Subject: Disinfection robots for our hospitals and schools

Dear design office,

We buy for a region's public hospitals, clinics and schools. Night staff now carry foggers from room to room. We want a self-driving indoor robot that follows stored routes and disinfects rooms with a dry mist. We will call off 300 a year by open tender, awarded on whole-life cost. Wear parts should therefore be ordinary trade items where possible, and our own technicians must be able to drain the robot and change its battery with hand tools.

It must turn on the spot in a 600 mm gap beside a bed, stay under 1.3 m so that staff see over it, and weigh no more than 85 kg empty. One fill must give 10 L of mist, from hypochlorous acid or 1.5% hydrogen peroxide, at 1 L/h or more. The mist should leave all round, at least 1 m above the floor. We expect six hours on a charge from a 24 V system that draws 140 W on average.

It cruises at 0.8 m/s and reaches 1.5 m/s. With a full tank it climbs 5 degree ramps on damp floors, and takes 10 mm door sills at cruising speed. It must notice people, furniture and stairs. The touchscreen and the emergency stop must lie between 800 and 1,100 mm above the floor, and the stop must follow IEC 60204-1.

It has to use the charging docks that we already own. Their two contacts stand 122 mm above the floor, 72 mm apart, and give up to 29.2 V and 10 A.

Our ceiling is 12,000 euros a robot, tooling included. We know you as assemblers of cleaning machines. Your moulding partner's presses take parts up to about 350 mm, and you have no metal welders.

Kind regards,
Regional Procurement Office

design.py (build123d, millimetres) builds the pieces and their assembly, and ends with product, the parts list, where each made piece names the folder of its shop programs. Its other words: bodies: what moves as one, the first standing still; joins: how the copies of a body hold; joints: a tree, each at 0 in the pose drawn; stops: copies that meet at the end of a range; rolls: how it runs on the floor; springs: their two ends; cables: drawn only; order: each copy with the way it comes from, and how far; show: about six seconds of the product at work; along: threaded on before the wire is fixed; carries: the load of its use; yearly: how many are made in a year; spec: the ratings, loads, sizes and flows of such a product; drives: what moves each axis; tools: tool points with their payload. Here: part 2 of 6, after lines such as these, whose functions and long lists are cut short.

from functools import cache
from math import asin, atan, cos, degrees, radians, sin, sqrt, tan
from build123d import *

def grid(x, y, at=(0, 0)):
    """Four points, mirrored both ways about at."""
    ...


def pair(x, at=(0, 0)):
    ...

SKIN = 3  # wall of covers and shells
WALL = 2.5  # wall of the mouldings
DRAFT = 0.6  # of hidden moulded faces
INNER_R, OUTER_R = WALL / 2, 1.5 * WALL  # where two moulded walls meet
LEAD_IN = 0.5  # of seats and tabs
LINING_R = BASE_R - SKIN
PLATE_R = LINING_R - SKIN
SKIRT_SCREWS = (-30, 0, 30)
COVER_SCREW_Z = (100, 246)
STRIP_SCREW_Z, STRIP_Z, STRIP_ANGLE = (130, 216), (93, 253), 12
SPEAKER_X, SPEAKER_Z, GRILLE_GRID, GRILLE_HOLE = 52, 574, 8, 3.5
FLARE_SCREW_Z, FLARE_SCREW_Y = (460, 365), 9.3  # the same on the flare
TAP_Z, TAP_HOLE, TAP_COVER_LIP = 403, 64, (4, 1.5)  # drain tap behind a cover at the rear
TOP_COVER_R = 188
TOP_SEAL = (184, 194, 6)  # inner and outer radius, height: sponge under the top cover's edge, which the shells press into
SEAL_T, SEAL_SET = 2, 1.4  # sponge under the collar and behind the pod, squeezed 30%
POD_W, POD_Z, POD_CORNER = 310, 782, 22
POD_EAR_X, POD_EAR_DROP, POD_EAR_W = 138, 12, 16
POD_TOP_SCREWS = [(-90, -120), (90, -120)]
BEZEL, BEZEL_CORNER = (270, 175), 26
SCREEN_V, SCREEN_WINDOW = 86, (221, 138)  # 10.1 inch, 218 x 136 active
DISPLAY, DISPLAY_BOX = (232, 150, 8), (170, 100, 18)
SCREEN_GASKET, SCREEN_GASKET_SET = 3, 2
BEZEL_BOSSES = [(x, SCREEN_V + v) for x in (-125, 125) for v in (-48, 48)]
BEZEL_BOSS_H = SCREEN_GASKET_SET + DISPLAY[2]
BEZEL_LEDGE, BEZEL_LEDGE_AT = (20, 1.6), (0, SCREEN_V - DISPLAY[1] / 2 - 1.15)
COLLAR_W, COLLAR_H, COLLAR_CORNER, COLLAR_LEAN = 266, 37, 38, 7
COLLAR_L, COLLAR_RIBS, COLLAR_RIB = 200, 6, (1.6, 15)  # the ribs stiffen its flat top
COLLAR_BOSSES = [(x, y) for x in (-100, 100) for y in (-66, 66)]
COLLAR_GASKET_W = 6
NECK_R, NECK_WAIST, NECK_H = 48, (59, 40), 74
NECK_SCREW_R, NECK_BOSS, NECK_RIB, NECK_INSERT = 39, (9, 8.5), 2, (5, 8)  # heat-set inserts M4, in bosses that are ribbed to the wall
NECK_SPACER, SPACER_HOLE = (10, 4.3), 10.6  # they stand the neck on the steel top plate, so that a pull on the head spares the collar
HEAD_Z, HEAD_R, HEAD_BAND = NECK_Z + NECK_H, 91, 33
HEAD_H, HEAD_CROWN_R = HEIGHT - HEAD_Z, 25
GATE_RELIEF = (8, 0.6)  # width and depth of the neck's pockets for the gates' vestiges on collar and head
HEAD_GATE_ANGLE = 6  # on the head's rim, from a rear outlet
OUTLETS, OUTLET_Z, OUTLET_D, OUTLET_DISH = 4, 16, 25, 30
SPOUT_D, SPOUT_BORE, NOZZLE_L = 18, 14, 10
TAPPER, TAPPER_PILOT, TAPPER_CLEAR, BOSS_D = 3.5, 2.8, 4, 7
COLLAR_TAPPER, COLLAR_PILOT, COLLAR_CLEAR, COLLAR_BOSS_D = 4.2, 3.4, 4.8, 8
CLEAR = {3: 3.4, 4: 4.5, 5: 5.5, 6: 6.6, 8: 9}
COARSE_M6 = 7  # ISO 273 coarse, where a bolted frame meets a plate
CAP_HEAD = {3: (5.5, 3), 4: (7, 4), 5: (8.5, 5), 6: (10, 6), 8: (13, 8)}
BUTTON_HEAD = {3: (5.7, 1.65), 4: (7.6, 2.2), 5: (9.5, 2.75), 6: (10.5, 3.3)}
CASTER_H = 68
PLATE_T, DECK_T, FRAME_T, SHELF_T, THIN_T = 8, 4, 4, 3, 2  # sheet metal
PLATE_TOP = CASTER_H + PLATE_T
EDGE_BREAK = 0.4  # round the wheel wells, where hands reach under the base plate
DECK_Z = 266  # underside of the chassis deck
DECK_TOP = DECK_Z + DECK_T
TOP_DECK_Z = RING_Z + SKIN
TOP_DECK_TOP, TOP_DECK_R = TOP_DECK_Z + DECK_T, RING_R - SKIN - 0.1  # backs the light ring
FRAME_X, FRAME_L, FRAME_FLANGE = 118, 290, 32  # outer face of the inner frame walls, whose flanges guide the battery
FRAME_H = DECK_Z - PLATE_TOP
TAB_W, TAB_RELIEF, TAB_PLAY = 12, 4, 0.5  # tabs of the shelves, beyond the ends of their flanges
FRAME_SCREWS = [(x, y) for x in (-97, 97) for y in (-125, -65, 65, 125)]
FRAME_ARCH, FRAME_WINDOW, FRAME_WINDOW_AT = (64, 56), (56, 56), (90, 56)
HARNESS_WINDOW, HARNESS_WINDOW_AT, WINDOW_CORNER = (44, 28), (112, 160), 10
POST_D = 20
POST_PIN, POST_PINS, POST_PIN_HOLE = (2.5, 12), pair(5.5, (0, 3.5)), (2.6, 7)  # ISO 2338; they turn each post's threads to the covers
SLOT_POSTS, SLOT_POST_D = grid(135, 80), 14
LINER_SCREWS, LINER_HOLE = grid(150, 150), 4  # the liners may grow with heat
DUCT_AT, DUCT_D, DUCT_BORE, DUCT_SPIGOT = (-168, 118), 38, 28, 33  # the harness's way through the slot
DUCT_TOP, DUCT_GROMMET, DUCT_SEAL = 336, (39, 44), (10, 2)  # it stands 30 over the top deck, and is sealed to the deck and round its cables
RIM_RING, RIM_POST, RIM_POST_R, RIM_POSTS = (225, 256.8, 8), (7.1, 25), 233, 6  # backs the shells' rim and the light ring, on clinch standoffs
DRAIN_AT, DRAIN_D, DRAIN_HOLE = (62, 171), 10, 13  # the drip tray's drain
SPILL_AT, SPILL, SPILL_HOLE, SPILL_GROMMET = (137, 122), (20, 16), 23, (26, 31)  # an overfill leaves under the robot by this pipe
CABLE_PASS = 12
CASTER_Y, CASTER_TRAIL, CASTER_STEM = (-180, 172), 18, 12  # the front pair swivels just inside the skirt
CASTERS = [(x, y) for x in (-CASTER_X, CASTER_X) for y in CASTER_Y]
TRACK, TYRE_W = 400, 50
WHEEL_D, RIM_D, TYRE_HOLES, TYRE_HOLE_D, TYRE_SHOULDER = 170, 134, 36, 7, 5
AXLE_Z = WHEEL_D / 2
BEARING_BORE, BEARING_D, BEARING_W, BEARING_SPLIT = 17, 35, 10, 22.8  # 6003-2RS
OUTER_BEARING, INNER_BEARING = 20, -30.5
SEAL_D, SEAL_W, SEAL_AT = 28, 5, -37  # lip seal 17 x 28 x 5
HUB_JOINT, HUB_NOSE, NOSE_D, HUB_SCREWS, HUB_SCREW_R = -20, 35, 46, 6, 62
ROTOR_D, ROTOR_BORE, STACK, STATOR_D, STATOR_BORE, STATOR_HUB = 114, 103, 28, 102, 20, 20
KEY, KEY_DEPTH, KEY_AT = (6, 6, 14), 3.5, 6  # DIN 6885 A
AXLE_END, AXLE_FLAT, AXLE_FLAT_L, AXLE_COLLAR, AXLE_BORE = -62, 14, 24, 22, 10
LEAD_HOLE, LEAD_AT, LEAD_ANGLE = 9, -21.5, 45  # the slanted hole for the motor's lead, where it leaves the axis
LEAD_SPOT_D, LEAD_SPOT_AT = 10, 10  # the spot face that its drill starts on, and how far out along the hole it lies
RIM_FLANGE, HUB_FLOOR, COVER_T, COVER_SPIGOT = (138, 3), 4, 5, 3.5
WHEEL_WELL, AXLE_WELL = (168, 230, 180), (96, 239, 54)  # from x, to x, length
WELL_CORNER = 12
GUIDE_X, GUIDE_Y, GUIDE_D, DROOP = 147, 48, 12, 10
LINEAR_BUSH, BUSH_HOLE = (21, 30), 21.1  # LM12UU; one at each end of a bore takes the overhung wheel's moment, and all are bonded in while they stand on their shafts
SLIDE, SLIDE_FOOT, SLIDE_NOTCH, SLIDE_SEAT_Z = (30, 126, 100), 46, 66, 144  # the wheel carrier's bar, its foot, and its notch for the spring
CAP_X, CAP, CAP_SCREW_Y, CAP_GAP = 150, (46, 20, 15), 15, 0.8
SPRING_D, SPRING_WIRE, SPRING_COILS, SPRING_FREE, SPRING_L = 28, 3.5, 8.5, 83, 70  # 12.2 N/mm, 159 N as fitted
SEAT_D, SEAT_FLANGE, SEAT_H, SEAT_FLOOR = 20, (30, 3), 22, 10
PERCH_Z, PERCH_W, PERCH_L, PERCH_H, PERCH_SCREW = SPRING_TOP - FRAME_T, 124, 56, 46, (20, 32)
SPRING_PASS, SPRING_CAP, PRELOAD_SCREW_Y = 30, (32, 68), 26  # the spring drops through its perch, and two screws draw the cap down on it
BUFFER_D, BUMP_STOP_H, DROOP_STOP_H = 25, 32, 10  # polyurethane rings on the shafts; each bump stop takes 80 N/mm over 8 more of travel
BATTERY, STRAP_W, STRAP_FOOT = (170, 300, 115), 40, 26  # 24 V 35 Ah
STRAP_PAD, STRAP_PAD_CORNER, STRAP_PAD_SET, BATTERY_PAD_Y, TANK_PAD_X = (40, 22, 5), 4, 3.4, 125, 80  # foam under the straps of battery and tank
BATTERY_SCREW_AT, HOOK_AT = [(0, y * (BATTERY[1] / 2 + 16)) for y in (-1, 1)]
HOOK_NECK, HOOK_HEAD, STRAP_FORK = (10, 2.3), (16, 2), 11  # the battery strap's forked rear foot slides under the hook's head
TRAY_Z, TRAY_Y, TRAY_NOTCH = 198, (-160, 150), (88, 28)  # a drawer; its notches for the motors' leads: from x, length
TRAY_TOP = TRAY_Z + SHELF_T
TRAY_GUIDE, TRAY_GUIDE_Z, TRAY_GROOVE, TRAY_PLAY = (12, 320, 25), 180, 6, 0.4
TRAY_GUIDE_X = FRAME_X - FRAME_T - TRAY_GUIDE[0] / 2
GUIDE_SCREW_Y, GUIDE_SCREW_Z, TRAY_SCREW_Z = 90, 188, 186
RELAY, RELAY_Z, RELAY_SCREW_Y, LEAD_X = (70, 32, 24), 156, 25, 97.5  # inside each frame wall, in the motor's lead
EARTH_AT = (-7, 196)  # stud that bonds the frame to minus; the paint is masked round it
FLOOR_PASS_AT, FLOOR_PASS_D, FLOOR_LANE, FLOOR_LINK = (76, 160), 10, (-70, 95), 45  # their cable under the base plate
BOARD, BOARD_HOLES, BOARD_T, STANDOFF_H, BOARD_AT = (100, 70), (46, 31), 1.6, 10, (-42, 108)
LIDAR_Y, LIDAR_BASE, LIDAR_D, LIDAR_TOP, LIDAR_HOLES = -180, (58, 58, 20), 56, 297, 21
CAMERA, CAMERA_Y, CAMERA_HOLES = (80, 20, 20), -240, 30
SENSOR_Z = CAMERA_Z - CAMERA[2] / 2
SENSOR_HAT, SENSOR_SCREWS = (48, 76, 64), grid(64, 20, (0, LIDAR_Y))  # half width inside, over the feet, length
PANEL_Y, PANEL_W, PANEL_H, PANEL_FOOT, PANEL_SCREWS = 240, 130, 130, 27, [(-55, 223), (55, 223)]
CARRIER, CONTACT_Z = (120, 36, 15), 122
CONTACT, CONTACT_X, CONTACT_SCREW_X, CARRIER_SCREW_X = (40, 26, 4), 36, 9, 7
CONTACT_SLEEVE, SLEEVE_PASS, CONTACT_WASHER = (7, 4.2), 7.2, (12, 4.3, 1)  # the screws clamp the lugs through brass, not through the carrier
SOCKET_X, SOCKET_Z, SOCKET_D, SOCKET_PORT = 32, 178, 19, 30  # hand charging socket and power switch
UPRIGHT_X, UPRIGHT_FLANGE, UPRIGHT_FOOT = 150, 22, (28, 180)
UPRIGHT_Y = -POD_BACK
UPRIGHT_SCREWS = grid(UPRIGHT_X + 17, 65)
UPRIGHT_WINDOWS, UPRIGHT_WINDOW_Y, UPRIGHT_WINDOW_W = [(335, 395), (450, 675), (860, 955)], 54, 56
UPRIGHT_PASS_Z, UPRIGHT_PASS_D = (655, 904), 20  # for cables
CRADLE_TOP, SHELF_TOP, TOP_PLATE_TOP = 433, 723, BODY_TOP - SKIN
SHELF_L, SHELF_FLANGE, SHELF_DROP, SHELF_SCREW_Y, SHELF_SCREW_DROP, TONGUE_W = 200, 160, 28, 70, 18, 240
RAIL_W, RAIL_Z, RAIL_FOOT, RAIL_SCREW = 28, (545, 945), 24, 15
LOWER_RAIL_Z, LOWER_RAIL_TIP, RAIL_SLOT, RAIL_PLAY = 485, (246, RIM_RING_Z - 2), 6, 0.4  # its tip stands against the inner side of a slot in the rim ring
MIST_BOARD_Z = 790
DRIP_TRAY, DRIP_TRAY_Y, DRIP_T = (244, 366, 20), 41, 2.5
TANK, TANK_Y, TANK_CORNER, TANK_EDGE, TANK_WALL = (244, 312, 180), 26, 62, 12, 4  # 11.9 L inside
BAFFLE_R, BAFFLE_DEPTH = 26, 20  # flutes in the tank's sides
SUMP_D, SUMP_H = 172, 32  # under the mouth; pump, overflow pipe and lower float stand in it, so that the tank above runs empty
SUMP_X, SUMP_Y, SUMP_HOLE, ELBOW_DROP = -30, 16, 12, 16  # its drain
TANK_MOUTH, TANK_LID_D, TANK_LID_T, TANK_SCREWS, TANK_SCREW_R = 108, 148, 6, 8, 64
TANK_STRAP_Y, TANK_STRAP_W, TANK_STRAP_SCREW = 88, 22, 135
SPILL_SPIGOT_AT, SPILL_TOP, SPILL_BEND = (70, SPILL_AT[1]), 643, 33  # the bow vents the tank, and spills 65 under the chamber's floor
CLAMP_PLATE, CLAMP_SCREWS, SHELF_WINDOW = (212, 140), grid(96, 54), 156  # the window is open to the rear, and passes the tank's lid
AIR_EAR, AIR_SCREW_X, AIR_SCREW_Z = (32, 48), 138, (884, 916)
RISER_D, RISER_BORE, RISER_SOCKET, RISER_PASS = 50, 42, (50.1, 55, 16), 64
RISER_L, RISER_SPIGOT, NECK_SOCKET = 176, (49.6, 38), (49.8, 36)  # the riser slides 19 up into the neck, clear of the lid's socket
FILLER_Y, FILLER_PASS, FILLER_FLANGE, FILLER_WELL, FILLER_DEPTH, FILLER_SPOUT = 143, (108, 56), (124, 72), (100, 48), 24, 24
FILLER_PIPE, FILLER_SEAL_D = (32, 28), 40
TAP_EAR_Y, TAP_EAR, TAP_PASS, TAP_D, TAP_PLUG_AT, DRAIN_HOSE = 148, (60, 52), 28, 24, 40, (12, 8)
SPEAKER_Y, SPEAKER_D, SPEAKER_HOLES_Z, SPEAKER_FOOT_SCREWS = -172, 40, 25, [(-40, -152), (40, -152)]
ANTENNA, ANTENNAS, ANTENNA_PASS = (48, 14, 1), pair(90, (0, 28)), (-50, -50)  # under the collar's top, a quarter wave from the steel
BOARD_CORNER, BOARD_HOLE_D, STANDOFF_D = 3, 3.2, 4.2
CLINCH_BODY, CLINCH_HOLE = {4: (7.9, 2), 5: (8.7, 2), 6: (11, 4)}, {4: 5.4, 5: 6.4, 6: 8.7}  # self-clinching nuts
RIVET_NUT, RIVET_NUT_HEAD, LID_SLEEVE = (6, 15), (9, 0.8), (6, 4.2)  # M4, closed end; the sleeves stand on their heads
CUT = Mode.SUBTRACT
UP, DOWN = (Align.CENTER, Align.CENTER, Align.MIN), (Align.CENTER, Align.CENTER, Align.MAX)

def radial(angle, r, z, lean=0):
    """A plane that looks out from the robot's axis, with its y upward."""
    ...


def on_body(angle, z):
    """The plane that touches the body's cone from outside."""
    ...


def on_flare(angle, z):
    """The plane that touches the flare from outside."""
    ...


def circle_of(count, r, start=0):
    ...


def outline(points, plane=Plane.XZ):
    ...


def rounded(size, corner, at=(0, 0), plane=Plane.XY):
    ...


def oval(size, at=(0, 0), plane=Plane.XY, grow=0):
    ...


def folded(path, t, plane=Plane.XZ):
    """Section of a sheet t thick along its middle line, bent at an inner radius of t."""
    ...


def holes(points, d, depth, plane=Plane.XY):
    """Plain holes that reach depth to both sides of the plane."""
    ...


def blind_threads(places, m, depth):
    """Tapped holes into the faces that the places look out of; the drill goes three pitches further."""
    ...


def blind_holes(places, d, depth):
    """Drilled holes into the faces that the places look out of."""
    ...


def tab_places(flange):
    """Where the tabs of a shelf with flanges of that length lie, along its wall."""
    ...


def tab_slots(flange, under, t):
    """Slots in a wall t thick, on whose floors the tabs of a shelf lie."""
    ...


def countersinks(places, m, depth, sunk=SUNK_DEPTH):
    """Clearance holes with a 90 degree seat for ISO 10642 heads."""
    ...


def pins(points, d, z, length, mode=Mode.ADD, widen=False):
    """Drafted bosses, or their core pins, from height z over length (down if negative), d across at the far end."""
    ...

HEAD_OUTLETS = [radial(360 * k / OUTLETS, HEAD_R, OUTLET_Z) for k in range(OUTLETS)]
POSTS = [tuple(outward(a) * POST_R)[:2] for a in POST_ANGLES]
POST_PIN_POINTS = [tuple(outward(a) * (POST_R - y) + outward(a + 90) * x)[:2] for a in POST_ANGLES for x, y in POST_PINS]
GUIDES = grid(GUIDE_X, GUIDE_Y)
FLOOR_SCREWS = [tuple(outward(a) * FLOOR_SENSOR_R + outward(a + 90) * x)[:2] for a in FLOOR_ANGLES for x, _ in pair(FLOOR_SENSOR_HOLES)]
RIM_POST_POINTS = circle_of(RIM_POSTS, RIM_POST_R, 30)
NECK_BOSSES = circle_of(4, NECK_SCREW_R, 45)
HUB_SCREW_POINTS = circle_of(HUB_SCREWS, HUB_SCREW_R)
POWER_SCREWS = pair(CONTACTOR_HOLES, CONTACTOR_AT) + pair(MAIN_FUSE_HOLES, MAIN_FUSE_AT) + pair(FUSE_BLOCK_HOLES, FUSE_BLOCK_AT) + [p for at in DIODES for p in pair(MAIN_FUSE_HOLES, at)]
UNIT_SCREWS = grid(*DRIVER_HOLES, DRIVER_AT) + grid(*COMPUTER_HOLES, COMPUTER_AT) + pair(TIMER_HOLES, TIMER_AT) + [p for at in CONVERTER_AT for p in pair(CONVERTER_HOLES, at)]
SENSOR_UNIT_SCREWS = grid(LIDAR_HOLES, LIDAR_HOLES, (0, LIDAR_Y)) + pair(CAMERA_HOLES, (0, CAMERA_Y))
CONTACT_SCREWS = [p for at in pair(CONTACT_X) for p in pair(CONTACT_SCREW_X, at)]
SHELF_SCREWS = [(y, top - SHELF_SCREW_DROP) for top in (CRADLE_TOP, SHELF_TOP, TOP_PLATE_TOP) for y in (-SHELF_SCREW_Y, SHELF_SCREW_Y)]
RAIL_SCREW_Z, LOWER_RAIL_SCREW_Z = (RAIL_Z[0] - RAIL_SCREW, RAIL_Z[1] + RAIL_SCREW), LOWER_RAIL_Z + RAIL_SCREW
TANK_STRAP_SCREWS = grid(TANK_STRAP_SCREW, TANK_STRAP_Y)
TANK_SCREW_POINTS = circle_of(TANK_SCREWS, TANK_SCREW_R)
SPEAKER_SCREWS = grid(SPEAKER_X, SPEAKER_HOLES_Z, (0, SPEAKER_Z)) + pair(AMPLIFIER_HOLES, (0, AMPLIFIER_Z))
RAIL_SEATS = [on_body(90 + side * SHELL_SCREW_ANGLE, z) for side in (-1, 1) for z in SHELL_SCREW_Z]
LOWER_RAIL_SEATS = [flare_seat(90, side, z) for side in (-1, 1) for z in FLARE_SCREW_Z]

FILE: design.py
def make_bezel():
    with BuildPart() as bezel:
        with BuildSketch() as plate:
            Rectangle(*BEZEL, align=(Align.CENTER, Align.MIN))
            fillet(plate.vertices().group_by(Axis.Y)[0], BEZEL_CORNER)
            fillet(plate.vertices().group_by(Axis.Y)[-1], 3)
            with Locations((0, SCREEN_V)):
                RectangleRounded(*SCREEN_WINDOW, 2, mode=CUT)
        extrude(amount=WALL)
        chamfer(bezel.edges().group_by(Axis.Z)[-1], 1.2)
        with BuildSketch():  # fence that locates the display
            with Locations((0, SCREEN_V)):
                RectangleRounded(DISPLAY[0] + 3, DISPLAY[1] + 3, 3.5)
                RectangleRounded(DISPLAY[0] + 0.6, DISPLAY[1] + 0.6, 2.2, mode=CUT)
        extrude(amount=-5, taper=DRAFT)
        with BuildSketch():  # ledge for the display's lower edge
            with Locations(BEZEL_LEDGE_AT):
                Rectangle(*BEZEL_LEDGE)
        extrude(amount=-BEZEL_BOSS_H, taper=DRAFT)
        pins(BEZEL_BOSSES, BOSS_D, 0, -BEZEL_BOSS_H)
        pins(BEZEL_BOSSES, TAPPER_PILOT, -BEZEL_BOSS_H, BEZEL_BOSS_H, CUT)
    return bezel.part


# ---------------------------------------------------------------- collar, neck and head
@cache
def collar_body(inset=0):
    with BuildPart() as body:
        extrude(rounded((COLLAR_W - 2 * inset, COLLAR_L - 2 * inset), COLLAR_CORNER - inset), COLLAR_H - inset, taper=COLLAR_LEAN)
        fillet(body.edges().group_by(Axis.Z)[-1], 4 - inset)
    return body.part


def make_collar():
    room = COLLAR_H - WALL
    with BuildPart() as ribs:
        with BuildSketch(Plane.XY.offset(room + WALL / 2)):
            with PolarLocations(RISER_SOCKET[1] / 2 + 2, COLLAR_RIBS):
                Rectangle(COLLAR_W / 2, COLLAR_RIB[0], align=(Align.MIN, Align.CENTER))
        extrude(amount=-COLLAR_RIB[1], taper=DRAFT)
        add(collar_body(WALL / 2), mode=Mode.INTERSECT)
    with BuildPart() as collar:
        add(collar_body())
        add(collar_body(WALL), mode=CUT)
        split(bisect_by=Plane.XY.offset(SEAL_SET))  # room for the gasket; the bosses stop on the top cover
        add(ribs.part)
        pins(COLLAR_BOSSES, COLLAR_BOSS_D, room, -room)
        pins(COLLAR_BOSSES, COLLAR_PILOT - 0.4, 0, room - 2, CUT)
        holes([(0, 0)], RISER_SOCKET[1] + 1, SKIN, Plane.XY.offset(COLLAR_H))
        chamfer(collar.edges(Select.LAST).sort_by(Axis.Z)[-1], 2 * LEAD_IN)  # clears the root of the neck's socket
        holes(NECK_BOSSES, SPACER_HOLE, SKIN, Plane.XY.offset(COLLAR_H))
    return collar.part


def make_collar_gasket():
    with BuildPart() as gasket:
        extrude(rounded((COLLAR_W, COLLAR_L), COLLAR_CORNER), SEAL_T)
        extrude(rounded((COLLAR_W - 2 * COLLAR_GASKET_W, COLLAR_L - 2 * COLLAR_GASKET_W), COLLAR_CORNER - COLLAR_GASKET_W), SEAL_T, mode=CUT)
    return gasket.part


def make_neck():
    lip, (x, z) = HEAD_R - WALL - 0.1, NECK_WAIST
    (bore, depth), outside = NECK_SOCKET, RISER_SOCKET[1]
    draft = depth * tan(radians(DRAFT))
    with BuildPart() as neck:
        with BuildSketch(Plane.XZ) as section:
            with BuildLine():
                ThreePointArc((NECK_R, 0), NECK_WAIST, (HEAD_R - 1, NECK_H - 1.5))
                Polyline((HEAD_R - 1, NECK_H - 1.5), (HEAD_R, NECK_H), (lip, NECK_H), (lip, NECK_H + WALL), (lip - 1.9, NECK_H + WALL), (lip - 2, NECK_H - 1))
                ThreePointArc((lip - 2, NECK_H - 1), (x - 2.2, z + 1.2), (NECK_R - WALL + 0.2, WALL))
                Polyline((NECK_R - WALL + 0.2, WALL), (RISER_BORE / 2, WALL), (RISER_BORE / 2, 0), (bore / 2, 0), (bore / 2 + draft, 1 - depth), (bore / 2 + 1.1, -depth),
                         (outside / 2 - draft, -depth), (outside / 2, 0), (NECK_R, 0))  # socket for the riser
            make_face()
            corners = (NECK_R - WALL, WALL), (bore / 2, 0), (outside / 2, 0), (lip - 2, NECK_H - 1)
            fillet([section.vertices().sort_by_distance(corner)[0] for corner in corners], INNER_R)
        revolve()
        pins(NECK_BOSSES, NECK_BOSS[0], WALL, NECK_BOSS[1])
        with BuildSketch(Plane.XY.offset(WALL)):
            with PolarLocations(NECK_SCREW_R, len(NECK_BOSSES), 45):
                Rectangle(NECK_R - NECK_SCREW_R - 0.5, NECK_RIB, align=(Align.MIN, Align.CENTER))
        extrude(amount=NECK_BOSS[1], taper=DRAFT)
        holes(NECK_BOSSES, NECK_INSERT[0], NECK_INSERT[1] + 1)
        with PolarLocations(NECK_SCREW_R, len(NECK_BOSSES)):  # one lies over the collar's gate, however the neck is turned
            Cone(GATE_RELIEF[0] / 2, GATE_RELIEF[0] / 2 - GATE_RELIEF[1], GATE_RELIEF[1], align=UP, mode=CUT)
        with BuildSketch(Plane.XY.offset(NECK_H)):  # the head is glued on with its gate in this pocket, at the rear
            with PolarLocations(HEAD_R, 1, 180 / OUTLETS + HEAD_GATE_ANGLE):
                Rectangle(4 * WALL, GATE_RELIEF[0])
            Circle(lip, mode=CUT)
        extrude(amount=-GATE_RELIEF[1], mode=CUT)
    return neck.part


def head_section(inset=0):
    r, band, top = HEAD_R - inset, HEAD_BAND - 0.6 * inset, HEAD_H - inset
    with BuildSketch(Plane.XZ) as section:
        with BuildLine():
            crown = Line((0, top), (HEAD_CROWN_R / 2, top))
            TangentArc((HEAD_CROWN_R / 2, top), (r - 0.6, band), tangent=crown % 1)
            Polyline((r - 0.6, band), (r, 0), (0, 0), (0, top))
        make_face()
        fillet(section.vertices().sort_by_distance((r, band, 0))[0], 4 - inset)
    return section.sketch


def outlet_bore():
    """The dished seat of a nozzle, along -z from the head's outside."""
    with BuildPart() as bore:
        revolve(outline([(0, 1), (OUTLET_DISH / 2 + 1, 1), (OUTLET_D / 2, -1.6), (OUTLET_D / 2, -2 * WALL), (0, -2 * WALL)]))
    return bore.part


def make_head():
    with BuildPart() as head:
        revolve(head_section() - head_section(WALL))
        with Locations(*HEAD_OUTLETS):
            add(outlet_bore(), mode=CUT)
    return head.part


def make_nozzle():
    r, spout, bore = OUTLET_D / 2 - 0.1, SPOUT_D / 2, SPOUT_BORE / 2
    with BuildPart() as nozzle:
        revolve(outline([(bore + 0.2, 0), (spout - 0.4, 0), (spout, -4), (r - 1.4, -4), (r - 1.1, -1.2), (r, -1.2), (r, -5), (r - 0.8, -6),
                         (spout, -6), (spout - 0.2, -NOZZLE_L), (bore, -NOZZLE_L)]))
    return nozzle.part


# ---------------------------------------------------------------- chassis
def make_base_plate():
    with BuildPart() as plate:
        with BuildSketch():
            Circle(PLATE_R)
            for start, end, length in (WHEEL_WELL, AXLE_WELL):
                with Locations(*pair((start + end) / 2)):
                    RectangleRounded(end - start, length, WELL_CORNER, mode=CUT)
        extrude(amount=PLATE_T)
        chamfer(plate.faces().sort_by(Axis.Z)[0].inner_wires().edges(), EDGE_BREAK)
        holes(CASTERS, CASTER_STEM, PLATE_T)  # M12
        holes(PANEL_SCREWS + [EARTH_AT, BATTERY_SCREW_AT, HOOK_AT], 6, PLATE_T)  # M6
        holes(POWER_SCREWS, 4, PLATE_T)  # M4
        holes(FLOOR_SCREWS, 3, PLATE_T)  # M3
        holes([FLOOR_PASS_AT], FLOOR_PASS_D, PLATE_T)
        holes(GUIDES, GUIDE_D, PLATE_T)  # H7
        holes(POST_PIN_POINTS, POST_PIN[0], PLATE_T)  # H7
        holes(FRAME_SCREWS, COARSE_M6, PLATE_T)
        holes(POSTS, CLEAR[6], PLATE_T)
        holes([DRAIN_AT], DRAIN_HOLE, PLATE_T)
        holes([SPILL_AT], SPILL_HOLE, PLATE_T)
        blind_threads([radial(half + a, PLATE_R, PLATE_T / 2) for half in (0, 180) for a in SKIRT_SCREWS], 3, 8)
    return plate.part


def make_frame_wall():
    """Channel beside the battery; its origin lies at the foot of its outer face."""
    half, side = FRAME_T / 2, Plane.YZ
    with BuildPart() as wall:
        extrude(folded([(-FRAME_FLANGE, half), (-half, half), (-half, FRAME_H - half), (-FRAME_FLANGE, FRAME_H - half)], FRAME_T), FRAME_L / 2, both=True)
        extrude(rounded((FRAME_ARCH[0], 2 * FRAME_ARCH[1]), 10, plane=side), 2 * FRAME_FLANGE, both=True, mode=CUT)  # for the motor's lead
        for size, (y, z) in ((FRAME_WINDOW, FRAME_WINDOW_AT), (HARNESS_WINDOW, HARNESS_WINDOW_AT)):
            for at in pair(y, (0, z)):
                extrude(rounded(size, WINDOW_CORNER, at, side), FRAME_T, both=True, mode=CUT)
        flange = [(x - FRAME_X, y) for x, y in FRAME_SCREWS if x > 0]
        holes(flange, CLINCH_HOLE[6], FRAME_H)
        holes(pair(PERCH_SCREW[0], (0, PERCH_Z + PERCH_SCREW[1] - PLATE_TOP)), CLINCH_HOLE[6], FRAME_T, side)
        holes(pair(GUIDE_SCREW_Y, (0, GUIDE_SCREW_Z - PLATE_TOP)), CLEAR[5], FRAME_T, side)
        holes(pair(RELAY_SCREW_Y, (0, RELAY_Z - PLATE_TOP)), CLEAR[4], FRAME_T, side)
    return wall.part


def make_cover_post():
    r, lead = POST_D / 2, 0.5
    with BuildPart() as post:
        revolve(outline([(0, 0), (r - lead, 0), (r, lead), (r, FRAME_H - lead), (r - lead, FRAME_H), (0, FRAME_H)]))
        blind_threads([Plane.XY.offset(FRAME_H), Plane.XY.reverse()], 6, 12)
        blind_threads([radial(0, r, z - PLATE_TOP) for z in COVER_SCREW_Z + STRIP_SCREW_Z], 3, 8)
        blind_holes([Plane((*p, 0), z_dir=(0, 0, -1)) for p in POST_PINS], *POST_PIN_HOLE)
    return post.part


def make_chassis_deck():
    with BuildPart() as deck:
        Cylinder(PLATE_R, DECK_T, align=UP)
        holes([(0, LIDAR_Y)], LIDAR_D + 6, DECK_T)
        holes([DUCT_AT], DUCT_SPIGOT + 1, DECK_T)
        holes([DRAIN_AT], DRAIN_HOLE, DECK_T)
        holes([SPILL_AT], SPILL_HOLE, DECK_T)
        holes(FRAME_SCREWS, COARSE_M6, DECK_T)
        holes(SLOT_POSTS + POSTS, CLEAR[6], DECK_T)
        holes(SENSOR_SCREWS + LINER_SCREWS, 3, DECK_T)  # M3
    return deck.part


def make_top_deck():
    with BuildPart() as deck:
        Cylinder(TOP_DECK_R, DECK_T, align=UP)
        holes([DUCT_AT], DUCT_GROMMET[0], DECK_T)
        holes(RIM_POST_POINTS, RIM_POST[0], DECK_T)
        holes([DRAIN_AT], DRAIN_HOLE, DECK_T)
        holes([SPILL_AT], SPILL_GROMMET[0], DECK_T)
        holes(SLOT_POSTS, CLEAR[6], DECK_T)
        holes(UPRIGHT_SCREWS, CLINCH_HOLE[6], DECK_T)
        holes(LINER_SCREWS, 3, DECK_T)  # M3
    return deck.part


def slot_liner(r, duct):
    Cylinder(r, SKIN, align=UP)
    holes([DUCT_AT], duct, SKIN)
    holes([DRAIN_AT], DRAIN_HOLE, SKIN)
    holes(SLOT_POSTS, SLOT_POST_D + 0.8, SKIN)
    holes(LINER_SCREWS, LINER_HOLE, SKIN)


def make_lower_liner():
    with BuildPart() as liner:
        slot_liner(LINING_R - 0.3, DUCT_SPIGOT + 1.2)
        holes([(0, LIDAR_Y)], LIDAR_D + 4, SKIN)
        holes([SPILL_AT], SPILL_HOLE, SKIN)
        holes(FRAME_SCREWS + POSTS, BUTTON_HEAD[6][0] + 1.5, SKIN)
    return liner.part


def make_upper_liner():
    with BuildPart() as liner:
        slot_liner(TOP_DECK_R, DUCT_GROMMET[1] - 1)
        holes([SPILL_AT], SPILL_GROMMET[1] + 2, SKIN)
        holes(UPRIGHT_SCREWS, CLINCH_BODY[6][0] + 1.5, SKIN)
    return liner.part


SLOT_POST_L = TOP_DECK_Z - DECK_TOP
SLOT_POST_PROFILE = [(3, 0), (SLOT_POST_D / 2 - 0.5, 0), (SLOT_POST_D / 2, 0.5), (SLOT_POST_D / 2, SLOT_POST_L - 0.5), (SLOT_POST_D / 2 - 0.5, SLOT_POST_L), (3, SLOT_POST_L)]


def make_slot_post():
    with BuildPart() as post:
        revolve(outline(SLOT_POST_PROFILE))  # M6 right through
    return post.part


def make_harness_duct():
    """Carries the harness through the slot, keeps it off the decks' edges, and ends well above what may drip on the top deck."""
    body, spigot, bore, reach = DUCT_D / 2, DUCT_SPIGOT / 2, DUCT_BORE / 2, DECK_T + SKIN + 1
    high, top = TOP_DECK_Z - 2 - DECK_TOP - SKIN, DUCT_TOP - DECK_TOP - SKIN
    with BuildPart() as duct:
        revolve(outline([(bore + 1, -reach), (spigot - 0.5, -reach), (spigot, 0.5 - reach), (spigot, 0), (body, 0), (body, high), (spigot, high), (spigot, top - 0.5),
                         (spigot - 0.5, top), (bore + 1, top), (bore, top - 1), (bore, 1 - reach)]))
    return duct.part


def hat_strap(width, height, foot, breadth, t):
    """A strap over something width wide and height high, on two feet."""
    x, low, high = (width + t) / 2, t / 2, height + t / 2
    extrude(folded([(-x - foot, low), (-x, low), (-x, high), (x, high), (x, low), (x + foot, low)], t), breadth / 2, both=True)


def make_battery_strap():
    with BuildPart() as strap:
        hat_strap(BATTERY[1] + 2, BATTERY[2] + STRAP_PAD_SET, STRAP_FOOT, STRAP_W, THIN_T)
        holes([(BATTERY_SCREW_AT[1], 0)], CLEAR[6], THIN_T)
        extrude(oval((2 * STRAP_FOOT, STRAP_FORK), (HOOK_AT[1] - STRAP_FORK / 2 + STRAP_FOOT, 0)), THIN_T, both=True, mode=CUT)  # open to the rear
    return strap.part


def make_strap_hook():
    """Holds the rear foot of the battery's strap down, and lets it slide out to the front."""
    (neck, gap), (head, t), bore = HOOK_NECK, HOOK_HEAD, CLEAR[6] / 2
    with BuildPart() as hook:
        revolve(outline([(bore, 0), (neck / 2, 0), (neck / 2, gap), (head / 2 - LEAD_IN, gap), (head / 2, gap + LEAD_IN), (head / 2, gap + t), (bore, gap + t)]))
    return hook.part


def make_strap_pad():
    with BuildPart() as pad:
        extrude(rounded(STRAP_PAD, STRAP_PAD_CORNER), -STRAP_PAD[2])
    return pad.part


def flanged_shelf(half_width, length, flange, drop, wall):
    """A plate under z = 0 with a flange bent down at each side, and four tabs that reach through the walls beside it."""
    x, z = half_width - SHELF_T / 2, -SHELF_T / 2
    extrude(folded([(-x, -drop), (-x, z), (x, z), (x, -drop)], SHELF_T), flange / 2, both=True)
    with BuildSketch() as plan:
        Rectangle(2 * (half_width - 2 * SHELF_T), length)
        with Locations(*((0, y) for y in tab_places(flange))):
            Rectangle(2 * (half_width + wall), TAB_W)
        chamfer([v for v in plan.vertices() if abs(v.X) > half_width], LEAD_IN)
    extrude(plan.sketch, -SHELF_T)


def make_electronics_tray():
    """A flat drawer. Two tabs at its front stop it on the ends of its guides, and take its screws."""
    (front, back), half, side = TRAY_Y, TRAY_GUIDE_X - TRAY_GUIDE[0] / 2 + TRAY_GROOVE - TRAY_PLAY, TRAY_GUIDE_X - TRAY_GUIDE[0] / 2 - 1
    y, z, foot = front - SHELF_T / 2, -SHELF_T / 2, TRAY_SCREW_Z - TRAY_TOP - TAB_W / 2
    with BuildPart() as tray:
        with BuildSketch() as plan:
            with Locations((0, back)):
                Rectangle(2 * half, back - front - 2 * SHELF_T, align=(Align.CENTER, Align.MAX))
            chamfer(plan.vertices().group_by(Axis.Y)[-1], 3)
            with Locations(*pair(half)):  # for the motors' leads
                RectangleRounded(2 * (half - TRAY_NOTCH[0]), TRAY_NOTCH[1], 6, mode=CUT)
        extrude(amount=-SHELF_T)
        for sign in (-1, 1):
            extrude(folded([(front + TAB_W, z), (y, z), (y, foot)], SHELF_T, Plane.YZ.offset(sign * (side - TAB_W / 2))), TAB_W / 2, both=True)
            extrude(rounded((2 * TAB_W, TAB_W), 2, (sign * (TRAY_GUIDE_X - TAB_W / 2), foot + TAB_W / 2), Plane.XZ.offset(-front)), SHELF_T)
        holes(UNIT_SCREWS, CLINCH_HOLE[4], SHELF_T)
        holes(grid(*BOARD_HOLES, BOARD_AT), STANDOFF_D, SHELF_T)
        holes(pair(TRAY_GUIDE_X, (0, TRAY_SCREW_Z - TRAY_TOP)), CLEAR[4], SHELF_T, Plane.XZ.offset(-front))
    return tray.part


def make_tray_guide():
    """Its groove looks toward -x; its origin lies under its middle."""
    w, l, _ = TRAY_GUIDE
    with BuildPart() as guide:
        Box(*TRAY_GUIDE, align=UP)
        with Locations((-w / 2, 0, TRAY_Z - TRAY_GUIDE_Z)):
            Box(2 * TRAY_GROOVE, l, SHELF_T + TRAY_PLAY, align=UP, mode=CUT)
        holes(pair(GUIDE_SCREW_Y, (0, GUIDE_SCREW_Z - TRAY_GUIDE_Z)), 5, w, Plane.YZ)  # M5
        blind_threads([Plane((0, end * l / 2, TRAY_SCREW_Z - TRAY_GUIDE_Z), z_dir=(0, end, 0)) for end in (-1, 1)], 4, 12)
    return guide.part


def make_sensor_bracket():
    """Holds laser and depth camera in one plane; its origin lies under the laser."""
    inside, over, length = SENSOR_HAT
    x, high, nose = inside + SHELF_T / 2, DECK_Z - SENSOR_Z - SHELF_T / 2, CAMERA_Y - LIDAR_Y - CAMERA[1] / 2
    with BuildPart() as bracket:
        extrude(folded([(-over, high), (-x, high), (-x, -SHELF_T / 2), (x, -SHELF_T / 2), (x, high), (over, high)], SHELF_T), length / 2, both=True)
        extrude(rounded((CAMERA[0], -nose), 4, (0, nose / 2)), -SHELF_T)
        holes([(px, py - LIDAR_Y) for px, py in SENSOR_UNIT_SCREWS], CLEAR[3], SHELF_T)
        holes([(px, py - LIDAR_Y) for px, py in SENSOR_SCREWS], CLEAR[3], SHELF_T, Plane.XY.offset(high))
    return bracket.part


def make_rear_panel():
    """Carries charging contacts, socket and power switch; its origin lies at the foot of its outer face."""
    half, face = SHELF_T / 2, Plane.XZ.offset(SHELF_T / 2)
    with BuildPart() as panel:
        extrude(folded([(-PANEL_FOOT, half), (-half, half), (-half, PANEL_H)], SHELF_T, Plane.YZ), PANEL_W / 2, both=True)
        holes([(x, y - PANEL_Y) for x, y in PANEL_SCREWS], CLEAR[6], SHELF_T)
        for at in pair(CONTACT_X, (0, CONTACT_Z - PLATE_TOP)):
            extrude(rounded((2 * CONTACT_SCREW_X + 16, 18), 4, at, face), SHELF_T, both=True, mode=CUT)
        holes(pair(CARRIER_SCREW_X, (0, CONTACT_Z - PLATE_TOP)), CLEAR[4], SHELF_T, face)
        holes(pair(SOCKET_X, (0, SOCKET_Z - PLATE_TOP)), SOCKET_D + 0.3, SHELF_T, face)
    return panel.part


def make_contact_carrier():
    with BuildPart() as carrier:
        extrude(rounded(CARRIER, 5), CARRIER[2])
        holes(CONTACT_SCREWS, SLEEVE_PASS, CARRIER[2])
        holes(pair(CARRIER_SCREW_X), 4, CARRIER[2])  # M4
    return carrier.part


def make_charging_contact():
    with BuildPart() as contact:
        extrude(rounded(CONTACT, 4), -CONTACT[2])
        countersinks([Pos(p) for p in pair(CONTACT_SCREW_X)], 4, CONTACT[2], 0)
    return contact.part


# ---------------------------------------------------------------- suspension
SLIDE_Z = AXLE_Z - AXLE_FLAT / 2 + CAP_GAP  # underside of the wheel carrier
SLIDE_STEP = PLATE_TOP + DROOP_STOP_H + DROOP - SLIDE_Z  # from there up to its wings
BUSH_Z = (SLIDE_Z + SLIDE_STEP, SLIDE_Z + SLIDE[2] - LINEAR_BUSH[1])  # the lower and the upper bush, flush with the wings
BUMP = PERCH_Z - BUMP_STOP_H - SLIDE_Z - SLIDE[2]  # free travel up to the bump stops
AXLE_SEAT = (BEARING_BORE + 0.05, AXLE_FLAT - CAP_GAP)  # it holds the axle square to the shafts

def make_wheel_carrier():
    """Its origin lies under the axle's seat; the wheel is toward +x."""
    w, l, h = SLIDE
    floor, sit = SLIDE_SEAT_Z - SLIDE_Z, (Align.CENTER, Align.MIN)
    with BuildPart() as carrier:
        with BuildSketch(Plane.YZ):
            Rectangle(SLIDE_FOOT, h, align=sit)
            with Locations((0, SLIDE_STEP)):
                Rectangle(l, h - SLIDE_STEP, align=sit)
            with Locations((0, floor)):
                Rectangle(SLIDE_NOTCH, h, align=sit, mode=CUT)
            Rectangle(*AXLE_SEAT, align=sit, mode=CUT)
        extrude(amount=w / 2, both=True)
        holes([(0, -GUIDE_Y), (0, GUIDE_Y)], BUSH_HOLE, h)  # H7
        blind_threads([Plane((CAP_X - GUIDE_X, y, 0), z_dir=(0, 0, -1)) for y in (-CAP_SCREW_Y, CAP_SCREW_Y)], 6, 17)
        blind_threads([Plane.XY.offset(floor)], 6, 12)
    return carrier.part


def make_axle_cap():
    with BuildPart() as cap:
        Box(*CAP, align=DOWN)
        holes(pair(CAP_SCREW_Y), CLEAR[6], CAP[2])
    return cap.part


def make_spring_seat():
    r, (flange, t), pocket = SEAT_D / 2, SEAT_FLANGE, CAP_HEAD[6][0] / 2 + 0.5
    with BuildPart() as seat:
        revolve(outline([(CLEAR[6] / 2, 0), (flange / 2, 0), (flange / 2, t), (r, t), (r, t + 5), (r - 2, SEAT_H), (pocket, SEAT_H), (pocket, SEAT_FLOOR), (CLEAR[6] / 2, SEAT_FLOOR)]))
    return seat.part


def make_wheel_spring():
    with BuildPart() as spring:
        Cylinder(SPRING_D / 2, SPRING_L, align=UP)
        holes([(0, 0)], SPRING_D - 2 * SPRING_WIRE, SPRING_L)
    return spring.part


def make_spring_perch():
    half = FRAME_T / 2
    with BuildPart() as perch:
        extrude(folded([(PERCH_L, half), (half, half), (half, PERCH_H)], FRAME_T), PERCH_W / 2, both=True)
        holes([(GUIDE_X - FRAME_X, 0)], SPRING_PASS, FRAME_T)
        holes([(GUIDE_X - FRAME_X, y) for y, _ in pair(PRELOAD_SCREW_Y)], CLINCH_HOLE[6], FRAME_T)
        holes([(GUIDE_X - FRAME_X, y) for y, _ in pair(GUIDE_Y)], COARSE_M6, FRAME_T)
        holes(pair(PERCH_SCREW[0], (0, PERCH_SCREW[1])), CLEAR[6], FRAME_T, Plane.YZ)
    return perch.part


def make_spring_cap():
    with BuildPart() as cap:
        extrude(rounded(SPRING_CAP, 6), FRAME_T)
        holes([(0, -PRELOAD_SCREW_Y), (0, PRELOAD_SCREW_Y)], CLEAR[6], FRAME_T)
    return cap.part


# ---------------------------------------------------------------- hub wheel but for the tyre
AXLE_TIP, STATOR_SEAT = OUTER_BEARING + BEARING_W, -5  # the stator's hub stands off centre, clear of the lead's hole
BEARING_SEAT, STATOR_FIT = BEARING_D - 0.02, STATOR_BORE + 0.04  # N7 and r6
AXLE_STEP = OUTER_BEARING - 0.2  # the outer bearing floats
LEAD_WAY = Pos(0, 0, LEAD_AT) * Rot(-LEAD_ANGLE, 0, 0)


def make_axle():
    seat, collar, stator, bore = BEARING_BORE / 2, AXLE_COLLAR / 2, STATOR_FIT / 2, AXLE_BORE / 2
    shoulder, deep = INNER_BEARING + BEARING_W, LEAD_AT + 3.5
    with BuildPart() as axle:
        revolve(outline([(bore + 1, AXLE_END), (seat - 1, AXLE_END), (seat, AXLE_END + 1), (seat, shoulder), (collar, shoulder), (collar, STATOR_SEAT), (stator, STATOR_SEAT),
                         (stator, AXLE_STEP - LEAD_IN), (stator - LEAD_IN, AXLE_STEP), (seat, AXLE_STEP), (seat, AXLE_TIP - LEAD_IN), (seat - LEAD_IN, AXLE_TIP),
                         (0, AXLE_TIP), (0, deep + bore * tan(radians(31))), (bore, deep), (bore, AXLE_END + 1)]))
        with Locations(*((x, 0, AXLE_END) for x, _ in pair(AXLE_FLAT / 2 + seat / 2))):  # flats for the clamp
            Box(seat, BEARING_BORE, AXLE_FLAT_L, align=UP, mode=CUT)
        with BuildSketch(Plane.ZX.offset(STATOR_BORE / 2 - KEY_DEPTH)):
            with Locations((KEY_AT, 0)):
                SlotOverall(KEY[2], KEY[0])
        extrude(amount=KEY[1], mode=CUT)
        with Locations(LEAD_WAY):
            Cylinder(LEAD_HOLE / 2, 2 * collar, align=UP, mode=CUT)
        with Locations(LEAD_WAY * Pos(0, 0, LEAD_SPOT_AT)):
            Cylinder(LEAD_SPOT_D / 2, 2 * collar, align=UP, mode=CUT)
    return axle.part


def make_hub():
    rim, rotor, bearing, nose, flange = RIM_D / 2, ROTOR_D / 2, BEARING_SEAT / 2, NOSE_D / 2, RIM_FLANGE[0] / 2
    face, step = OUTER_BEARING + HUB_FLOOR, OUTER_BEARING + HUB_FLOOR - RIM_FLANGE[1]
    with BuildPart() as hub:
        revolve(outline([(rotor + LEAD_IN, HUB_JOINT), (rim - 1, HUB_JOINT), (rim, HUB_JOINT + 1), (rim, step), (flange, step), (flange, face - 1), (flange - 1, face),
                         (nose + 2, face), (nose, face + 2), (nose, HUB_NOSE - 2), (nose - 2, HUB_NOSE), (0, HUB_NOSE), (0, AXLE_TIP + 1.5), (bearing - 2.5, AXLE_TIP + 1.5),
                         (bearing - 2.5, AXLE_TIP), (bearing, AXLE_TIP), (bearing, OUTER_BEARING + LEAD_IN), (bearing + LEAD_IN, OUTER_BEARING), (rotor - 3, OUTER_BEARING),
                         (rotor - 3, STACK / 2), (rotor, STACK / 2), (rotor, HUB_JOINT + LEAD_IN)]))
        blind_threads([Plane((*p, HUB_JOINT), z_dir=(0, 0, -1)) for p in HUB_SCREW_POINTS], 4, 12)
    return hub.part


def make_hub_cover():
    rim, spigot, bearing, nose, seal = RIM_D / 2 - 0.5, ROTOR_D / 2 - 0.02, BEARING_SEAT / 2, NOSE_D / 2, SEAL_D / 2
    face, top, floor = HUB_JOINT - COVER_T, HUB_JOINT + COVER_SPIGOT, INNER_BEARING + BEARING_W
    with BuildPart() as cover:
        revolve(outline([(seal + LEAD_IN, SEAL_AT), (nose - 1, SEAL_AT), (nose, SEAL_AT + 1), (nose, face - 2), (nose + 2, face), (rim - LEAD_IN, face), (rim, face + LEAD_IN), (rim, HUB_JOINT),
                         (spigot, HUB_JOINT), (spigot, top - LEAD_IN), (spigot - LEAD_IN, top), (STATOR_D / 2 + 2, top), (STATOR_D / 2 + 2, floor), (bearing + LEAD_IN, floor),
                         (bearing, floor - LEAD_IN), (bearing, INNER_BEARING), (bearing - 2.5, INNER_BEARING), (seal, INNER_BEARING - 1), (seal, SEAL_AT + LEAD_IN)]))
        holes(HUB_SCREW_POINTS, CLEAR[4], COVER_T, Plane.XY.offset(face))
    return cover.part


def make_tyre():
    r, rim, half, flange = WHEEL_D / 2, RIM_D / 2 + 0.05, TYRE_W / 2, RIM_FLANGE[0] / 2 + 0.3
    step = OUTER_BEARING + HUB_FLOOR - RIM_FLANGE[1]
    with BuildPart() as tyre:
        with BuildSketch(Plane.XZ) as section:
            Polygon((rim, -half), (r, -half), (r, half), (flange, half), (flange, step), (rim, step), align=None)
            fillet(section.vertices().group_by(Axis.X)[-1], TYRE_SHOULDER)
        revolve()
        holes(circle_of(TYRE_HOLES, (r + rim) / 2 - 0.5), TYRE_HOLE_D, TYRE_W)  # they let the solid tyre spring
    return tyre.part


# ---------------------------------------------------------------- upper frame
SHELF_HALF = UPRIGHT_X - THIN_T


def make_upright():
    """One side of the upper frame; its origin lies on the floor, in the plane of its outer face."""
    half, low, high, side = THIN_T / 2, TOP_DECK_TOP + 3 * THIN_T, TOP_PLATE_TOP - 1, Plane.YZ
    y = UPRIGHT_Y - half
    with BuildPart() as upright:
        extrude(folded([(-UPRIGHT_FLANGE, -y), (-half, -y), (-half, y), (-UPRIGHT_FLANGE, y)], THIN_T, Plane.XY.offset(low)), high - low, dir=(0, 0, 1))
        extrude(folded([(-half, low + THIN_T), (-half, TOP_DECK_TOP + half), (UPRIGHT_FOOT[0], TOP_DECK_TOP + half)], THIN_T), UPRIGHT_FOOT[1] / 2, both=True)
        for bottom, top in UPRIGHT_WINDOWS:
            for at in pair(UPRIGHT_WINDOW_Y, (0, (bottom + top) / 2)):
                extrude(rounded((UPRIGHT_WINDOW_W, top - bottom), 12, at, side), THIN_T, both=True, mode=CUT)
        holes([(x - UPRIGHT_X, py) for x, py in UPRIGHT_SCREWS if x > 0], COARSE_M6, THIN_T, Plane.XY.offset(TOP_DECK_TOP))
        holes(SHELF_SCREWS, CLEAR[5], THIN_T, side)
        for top in (CRADLE_TOP, SHELF_TOP, TOP_PLATE_TOP):
            tab_slots(SHELF_FLANGE, top - SHELF_T, THIN_T)
        holes([(0, z) for z in UPRIGHT_PASS_Z], UPRIGHT_PASS_D, THIN_T, side)
        holes(grid(*BOARD_HOLES, (0, MIST_BOARD_Z)), STANDOFF_D, THIN_T, side)
        holes([(0, z) for z in (LOWER_RAIL_SCREW_Z, *RAIL_SCREW_Z)], CLINCH_HOLE[4], THIN_T, side)
        holes([(POD_EAR_X - UPRIGHT_X, POD_Z - POD_EAR_DROP), *((AIR_SCREW_X - UPRIGHT_X, z) for z in AIR_SCREW_Z)], CLINCH_HOLE[4], UPRIGHT_Y, Plane.XZ)
    return upright.part


def frame_shelf():
    flanged_shelf(SHELF_HALF, SHELF_L, SHELF_FLANGE, SHELF_DROP, THIN_T)
    holes(pair(SHELF_SCREW_Y, (0, -SHELF_SCREW_DROP)), CLINCH_HOLE[5], SHELF_HALF, Plane.YZ)


def tongue(front, back, r):
    """The part of a shelf that reaches fore and aft between the uprights' flanges, within a radius."""
    with BuildSketch() as shape:
        with Locations((0, (front + back) / 2)):
            Rectangle(TONGUE_W, back - front)
        Circle(r, mode=Mode.INTERSECT)
    return shape.sketch


def make_tank_cradle():
    half, ear = SHELF_T / 2, Plane.XZ.offset(-TAP_EAR_Y)
    with BuildPart() as cradle:
        frame_shelf()
        extrude(tongue(SPEAKER_Y + SHELF_T, TAP_EAR_Y - 2 * SHELF_T, 198), -SHELF_T)
        extrude(folded([(TAP_EAR_Y - 20, -half), (TAP_EAR_Y - half, -half), (TAP_EAR_Y - half, -TAP_EAR[1])], SHELF_T, Plane.YZ), TAP_EAR[0] / 2, both=True)
        holes([(0, 0)], SUMP_D + 2, SHELF_T)
        extrude(rounded((150, 110), 20, (0, -40)), -SHELF_T, mode=CUT)  # drips fall through to the tray
        holes(TANK_STRAP_SCREWS, CLEAR[5], SHELF_T)
        holes(SPEAKER_FOOT_SCREWS, CLINCH_HOLE[5], SHELF_T)
        holes([(0, TAP_Z - CRADLE_TOP)], TAP_PASS, SHELF_T, ear)
    return cradle.part


def make_chamber_shelf():
    with BuildPart() as shelf:
        frame_shelf()
        extrude(rounded((SHELF_WINDOW, 2 * SHELF_WINDOW), 40, (0, SHELF_WINDOW / 2)), -SHELF_T, mode=CUT)
        holes(CLAMP_SCREWS, CLINCH_HOLE[4], SHELF_T)
    return shelf.part


def make_top_plate():
    with BuildPart() as plate:
        frame_shelf()
        extrude(tongue(POD_TOP_SCREWS[0][1] - 9, TOP_COVER_R, TOP_SEAL[0] - 1), -SHELF_T)
        holes([(0, 0)], RISER_PASS, SHELF_T)
        extrude(oval(FILLER_PASS, (0, FILLER_Y), grow=1), -SHELF_T, mode=CUT)
        holes(NECK_BOSSES, CLEAR[4], SHELF_T)
        holes(COLLAR_BOSSES, COLLAR_CLEAR, SHELF_T)
        holes([ANTENNA_PASS], CABLE_PASS + 2, SHELF_T)
        holes(POD_TOP_SCREWS, 3, SHELF_T)  # M3
    return plate.part


def make_seam_rail():
    """Backs the seam between the shells and takes their screws; drawn in the robot's heights, on the +x side."""
    half, (low, high) = SHELF_T / 2, RAIL_Z
    x = UPRIGHT_X + half
    out_low, out_high = (sqrt((on_body(90, z).origin.X - SKIN) ** 2 - (RAIL_W / 2) ** 2) - half for z in RAIL_Z)
    with BuildPart() as rail:
        extrude(folded([(x, low - RAIL_FOOT), (x, low), (out_low, low), (out_high, high), (x, high), (x, high + RAIL_FOOT)], SHELF_T), RAIL_W / 2, both=True)
        holes([(0, z) for z in RAIL_SCREW_Z], CLEAR[4], SHELF_T, Plane.YZ.offset(x))
        for seat in RAIL_SEATS:
            holes([(0, 0)], 3, 3 * SKIN, seat)  # M3
    return rail.part


def make_lower_rail():
    """Backs the seam down the flare. Two legs touch the shells at their screws; drawn in the robot's heights, on the +x side."""
    x, (tip_x, tip_z), legs = UPRIGHT_X + SHELF_T / 2, LOWER_RAIL_TIP, []
    for z in FLARE_SCREW_Z:
        touch = on_flare(90, z).offset(-SKIN)
        edge = Vector(sqrt(touch.origin.X ** 2 - (RAIL_W / 2) ** 2), 0, touch.origin.Z)
        legs.append(Axis(edge - touch.z_dir * SHELF_T / 2, touch.y_dir))
    corners = [legs[0].intersect(Plane.XY.offset(LOWER_RAIL_Z)), legs[0].intersect(legs[1]), legs[1].intersect(Plane.YZ.offset(tip_x))]
    with BuildPart() as rail:
        extrude(folded([(x, LOWER_RAIL_Z + RAIL_FOOT), (x, LOWER_RAIL_Z), *((p.X, p.Z) for p in corners), (tip_x, tip_z)], SHELF_T), RAIL_W / 2, both=True)
        holes([(0, LOWER_RAIL_SCREW_Z)], CLEAR[4], SHELF_T, Plane.YZ.offset(x))
        for seat in LOWER_RAIL_SEATS:
            holes([(0, 0)], 3, 3 * SKIN, seat)  # M3
    return rail.part


def make_tank_strap():
    width = TANK[0] + 2.4
    with BuildPart() as strap:
        hat_strap(width, TANK[2] + STRAP_PAD_SET, TANK_STRAP_SCREW + 8 - (width + THIN_T) / 2, TANK_STRAP_W, THIN_T)
        holes(pair(TANK_STRAP_SCREW), CLINCH_HOLE[5], THIN_T)
    return strap.part


def make_speaker_bracket():
    """Its origin lies at the foot of its front face."""
    half, face, high = SHELF_T / 2, Plane.XZ.offset(-SHELF_T / 2), SPEAKER_Z + SPEAKER_HOLES_Z + 9 - CRADLE_TOP
    with BuildPart() as bracket:
        extrude(folded([(30, half), (half, half), (half, high)], SHELF_T, Plane.YZ), SPEAKER_X + SPEAKER_D / 2 + 6, both=True)
        holes([(x, y - SPEAKER_Y) for x, y in SPEAKER_FOOT_SCREWS], CLEAR[5], SHELF_T)
        holes(pair(SPEAKER_X, (0, SPEAKER_Z - CRADLE_TOP)), SPEAKER_D - 6, SHELF_T, face)
        holes([(x, z - CRADLE_TOP) for x, z in SPEAKER_SCREWS], 3, SHELF_T, face)  # M3
    return bracket.part


def make_screen_gasket():
    with BuildPart() as gasket:
        extrude(rounded(DISPLAY, 2), -SCREEN_GASKET)
        extrude(rounded((SCREEN_WINDOW[0] + 1, SCREEN_WINDOW[1] + 1), 2), -SCREEN_GASKET, mode=CUT)
    return gasket.part


def make_screen_clamp():
    with BuildPart() as clamp:
        extrude(rounded((2 * BEZEL_BOSSES[-1][0] + 12, DISPLAY[1] - 14), 8), -THIN_T)
        extrude(rounded((DISPLAY_BOX[0] + 30, DISPLAY_BOX[1] + 10), 8), -THIN_T, mode=CUT)
        holes([(x, v - SCREEN_V) for x, v in BEZEL_BOSSES], TAPPER_CLEAR, THIN_T)
    return clamp.part


def drip_tray_body(inset=0, above=0):
    """The tray as a solid; inset gives its inside."""
    lean, (w, l, h) = 12, DRIP_TRAY
    shrink = (h - inset) * tan(radians(lean)) + inset / cos(radians(lean))
    with BuildPart() as body:
        extrude(rounded((w - 2 * shrink, l - 2 * shrink), 50 - shrink, plane=Plane.XY.offset(inset)), h - inset + above, taper=-lean)
        fillet(body.edges().group_by(Axis.Z)[0], 7 - inset)
    return body.part


def make_drip_tray():
    with BuildPart() as tray:
        add(drip_tray_body())
        add(drip_tray_body(DRIP_T, 1), mode=CUT)
        holes([(DRAIN_AT[0], DRAIN_AT[1] - DRIP_TRAY_Y)], DRAIN_D + 0.1, 2 * DRIP_T)
    return tray.part


def tube(d, bore, length):
    with BuildPart() as piece:
        Cylinder(d / 2, length, align=UP)
        holes([(0, 0)], bore, length)
    return piece.part


DRAIN_Z = CASTER_H - 6
DRAIN_L = TOP_DECK_TOP + DRIP_T - DRAIN_Z


def make_tray_drain():
    return tube(DRAIN_D, DRAIN_D - 3, DRAIN_L)


def make_spill_pipe():
    return tube(*SPILL, SPILL_TOP - DRAIN_Z)


# ---------------------------------------------------------------- tank
@cache
def tank_body(inset=0):
    """The tank as a solid, about the middle of its floor; the flutes stiffen it and break the slosh."""
    slope = inset * tan(radians(22.5))
    with BuildPart() as body:
        with BuildSketch(Plane.XY.offset(inset)) as plan:
            RectangleRounded(TANK[0], TANK[1], TANK_CORNER)
            with Locations(*pair(TANK[0] / 2 + BAFFLE_R - BAFFLE_DEPTH)):
                Circle(BAFFLE_R, mode=CUT)
            fillet([v for v in plan.vertices() if abs(v.Y) < BAFFLE_R and abs(v.X) > TANK[0] / 2 - 1], TANK_EDGE + 4)
            if inset:
                offset(amount=-inset)
        extrude(amount=TANK[2] - 2 * inset)
        fillet(body.edges().group_by(Axis.Z)[0] + body.edges().group_by(Axis.Z)[-1], TANK_EDGE - inset)
        with Locations((0, -TANK_Y, inset)):
            Cone(SUMP_D / 2 - SUMP_H - slope, SUMP_D / 2 - slope, SUMP_H, align=DOWN)
    return body.part


def make_tank():
    top = Plane((0, -TANK_Y, TANK[2]))
    with BuildPart() as tank:
        add(tank_body())
        add(tank_body(TANK_WALL), mode=CUT)
        holes([(0, 0)], TANK_MOUTH, 2 * TANK_WALL, top)
        holes([(0, FILLER_Y)], FILLER_SEAL_D, 2 * TANK_WALL, top)
        holes(TANK_SCREW_POINTS, RIVET_NUT[0], 2 * TANK_WALL, top)
        holes([SPILL_SPIGOT_AT], SPILL[0], 2 * TANK_WALL, top)
        holes([(SUMP_X, SUMP_Y - TANK_Y)], SUMP_HOLE, 2 * TANK_WALL, Plane.XY.offset(-SUMP_H))
    return tank.part
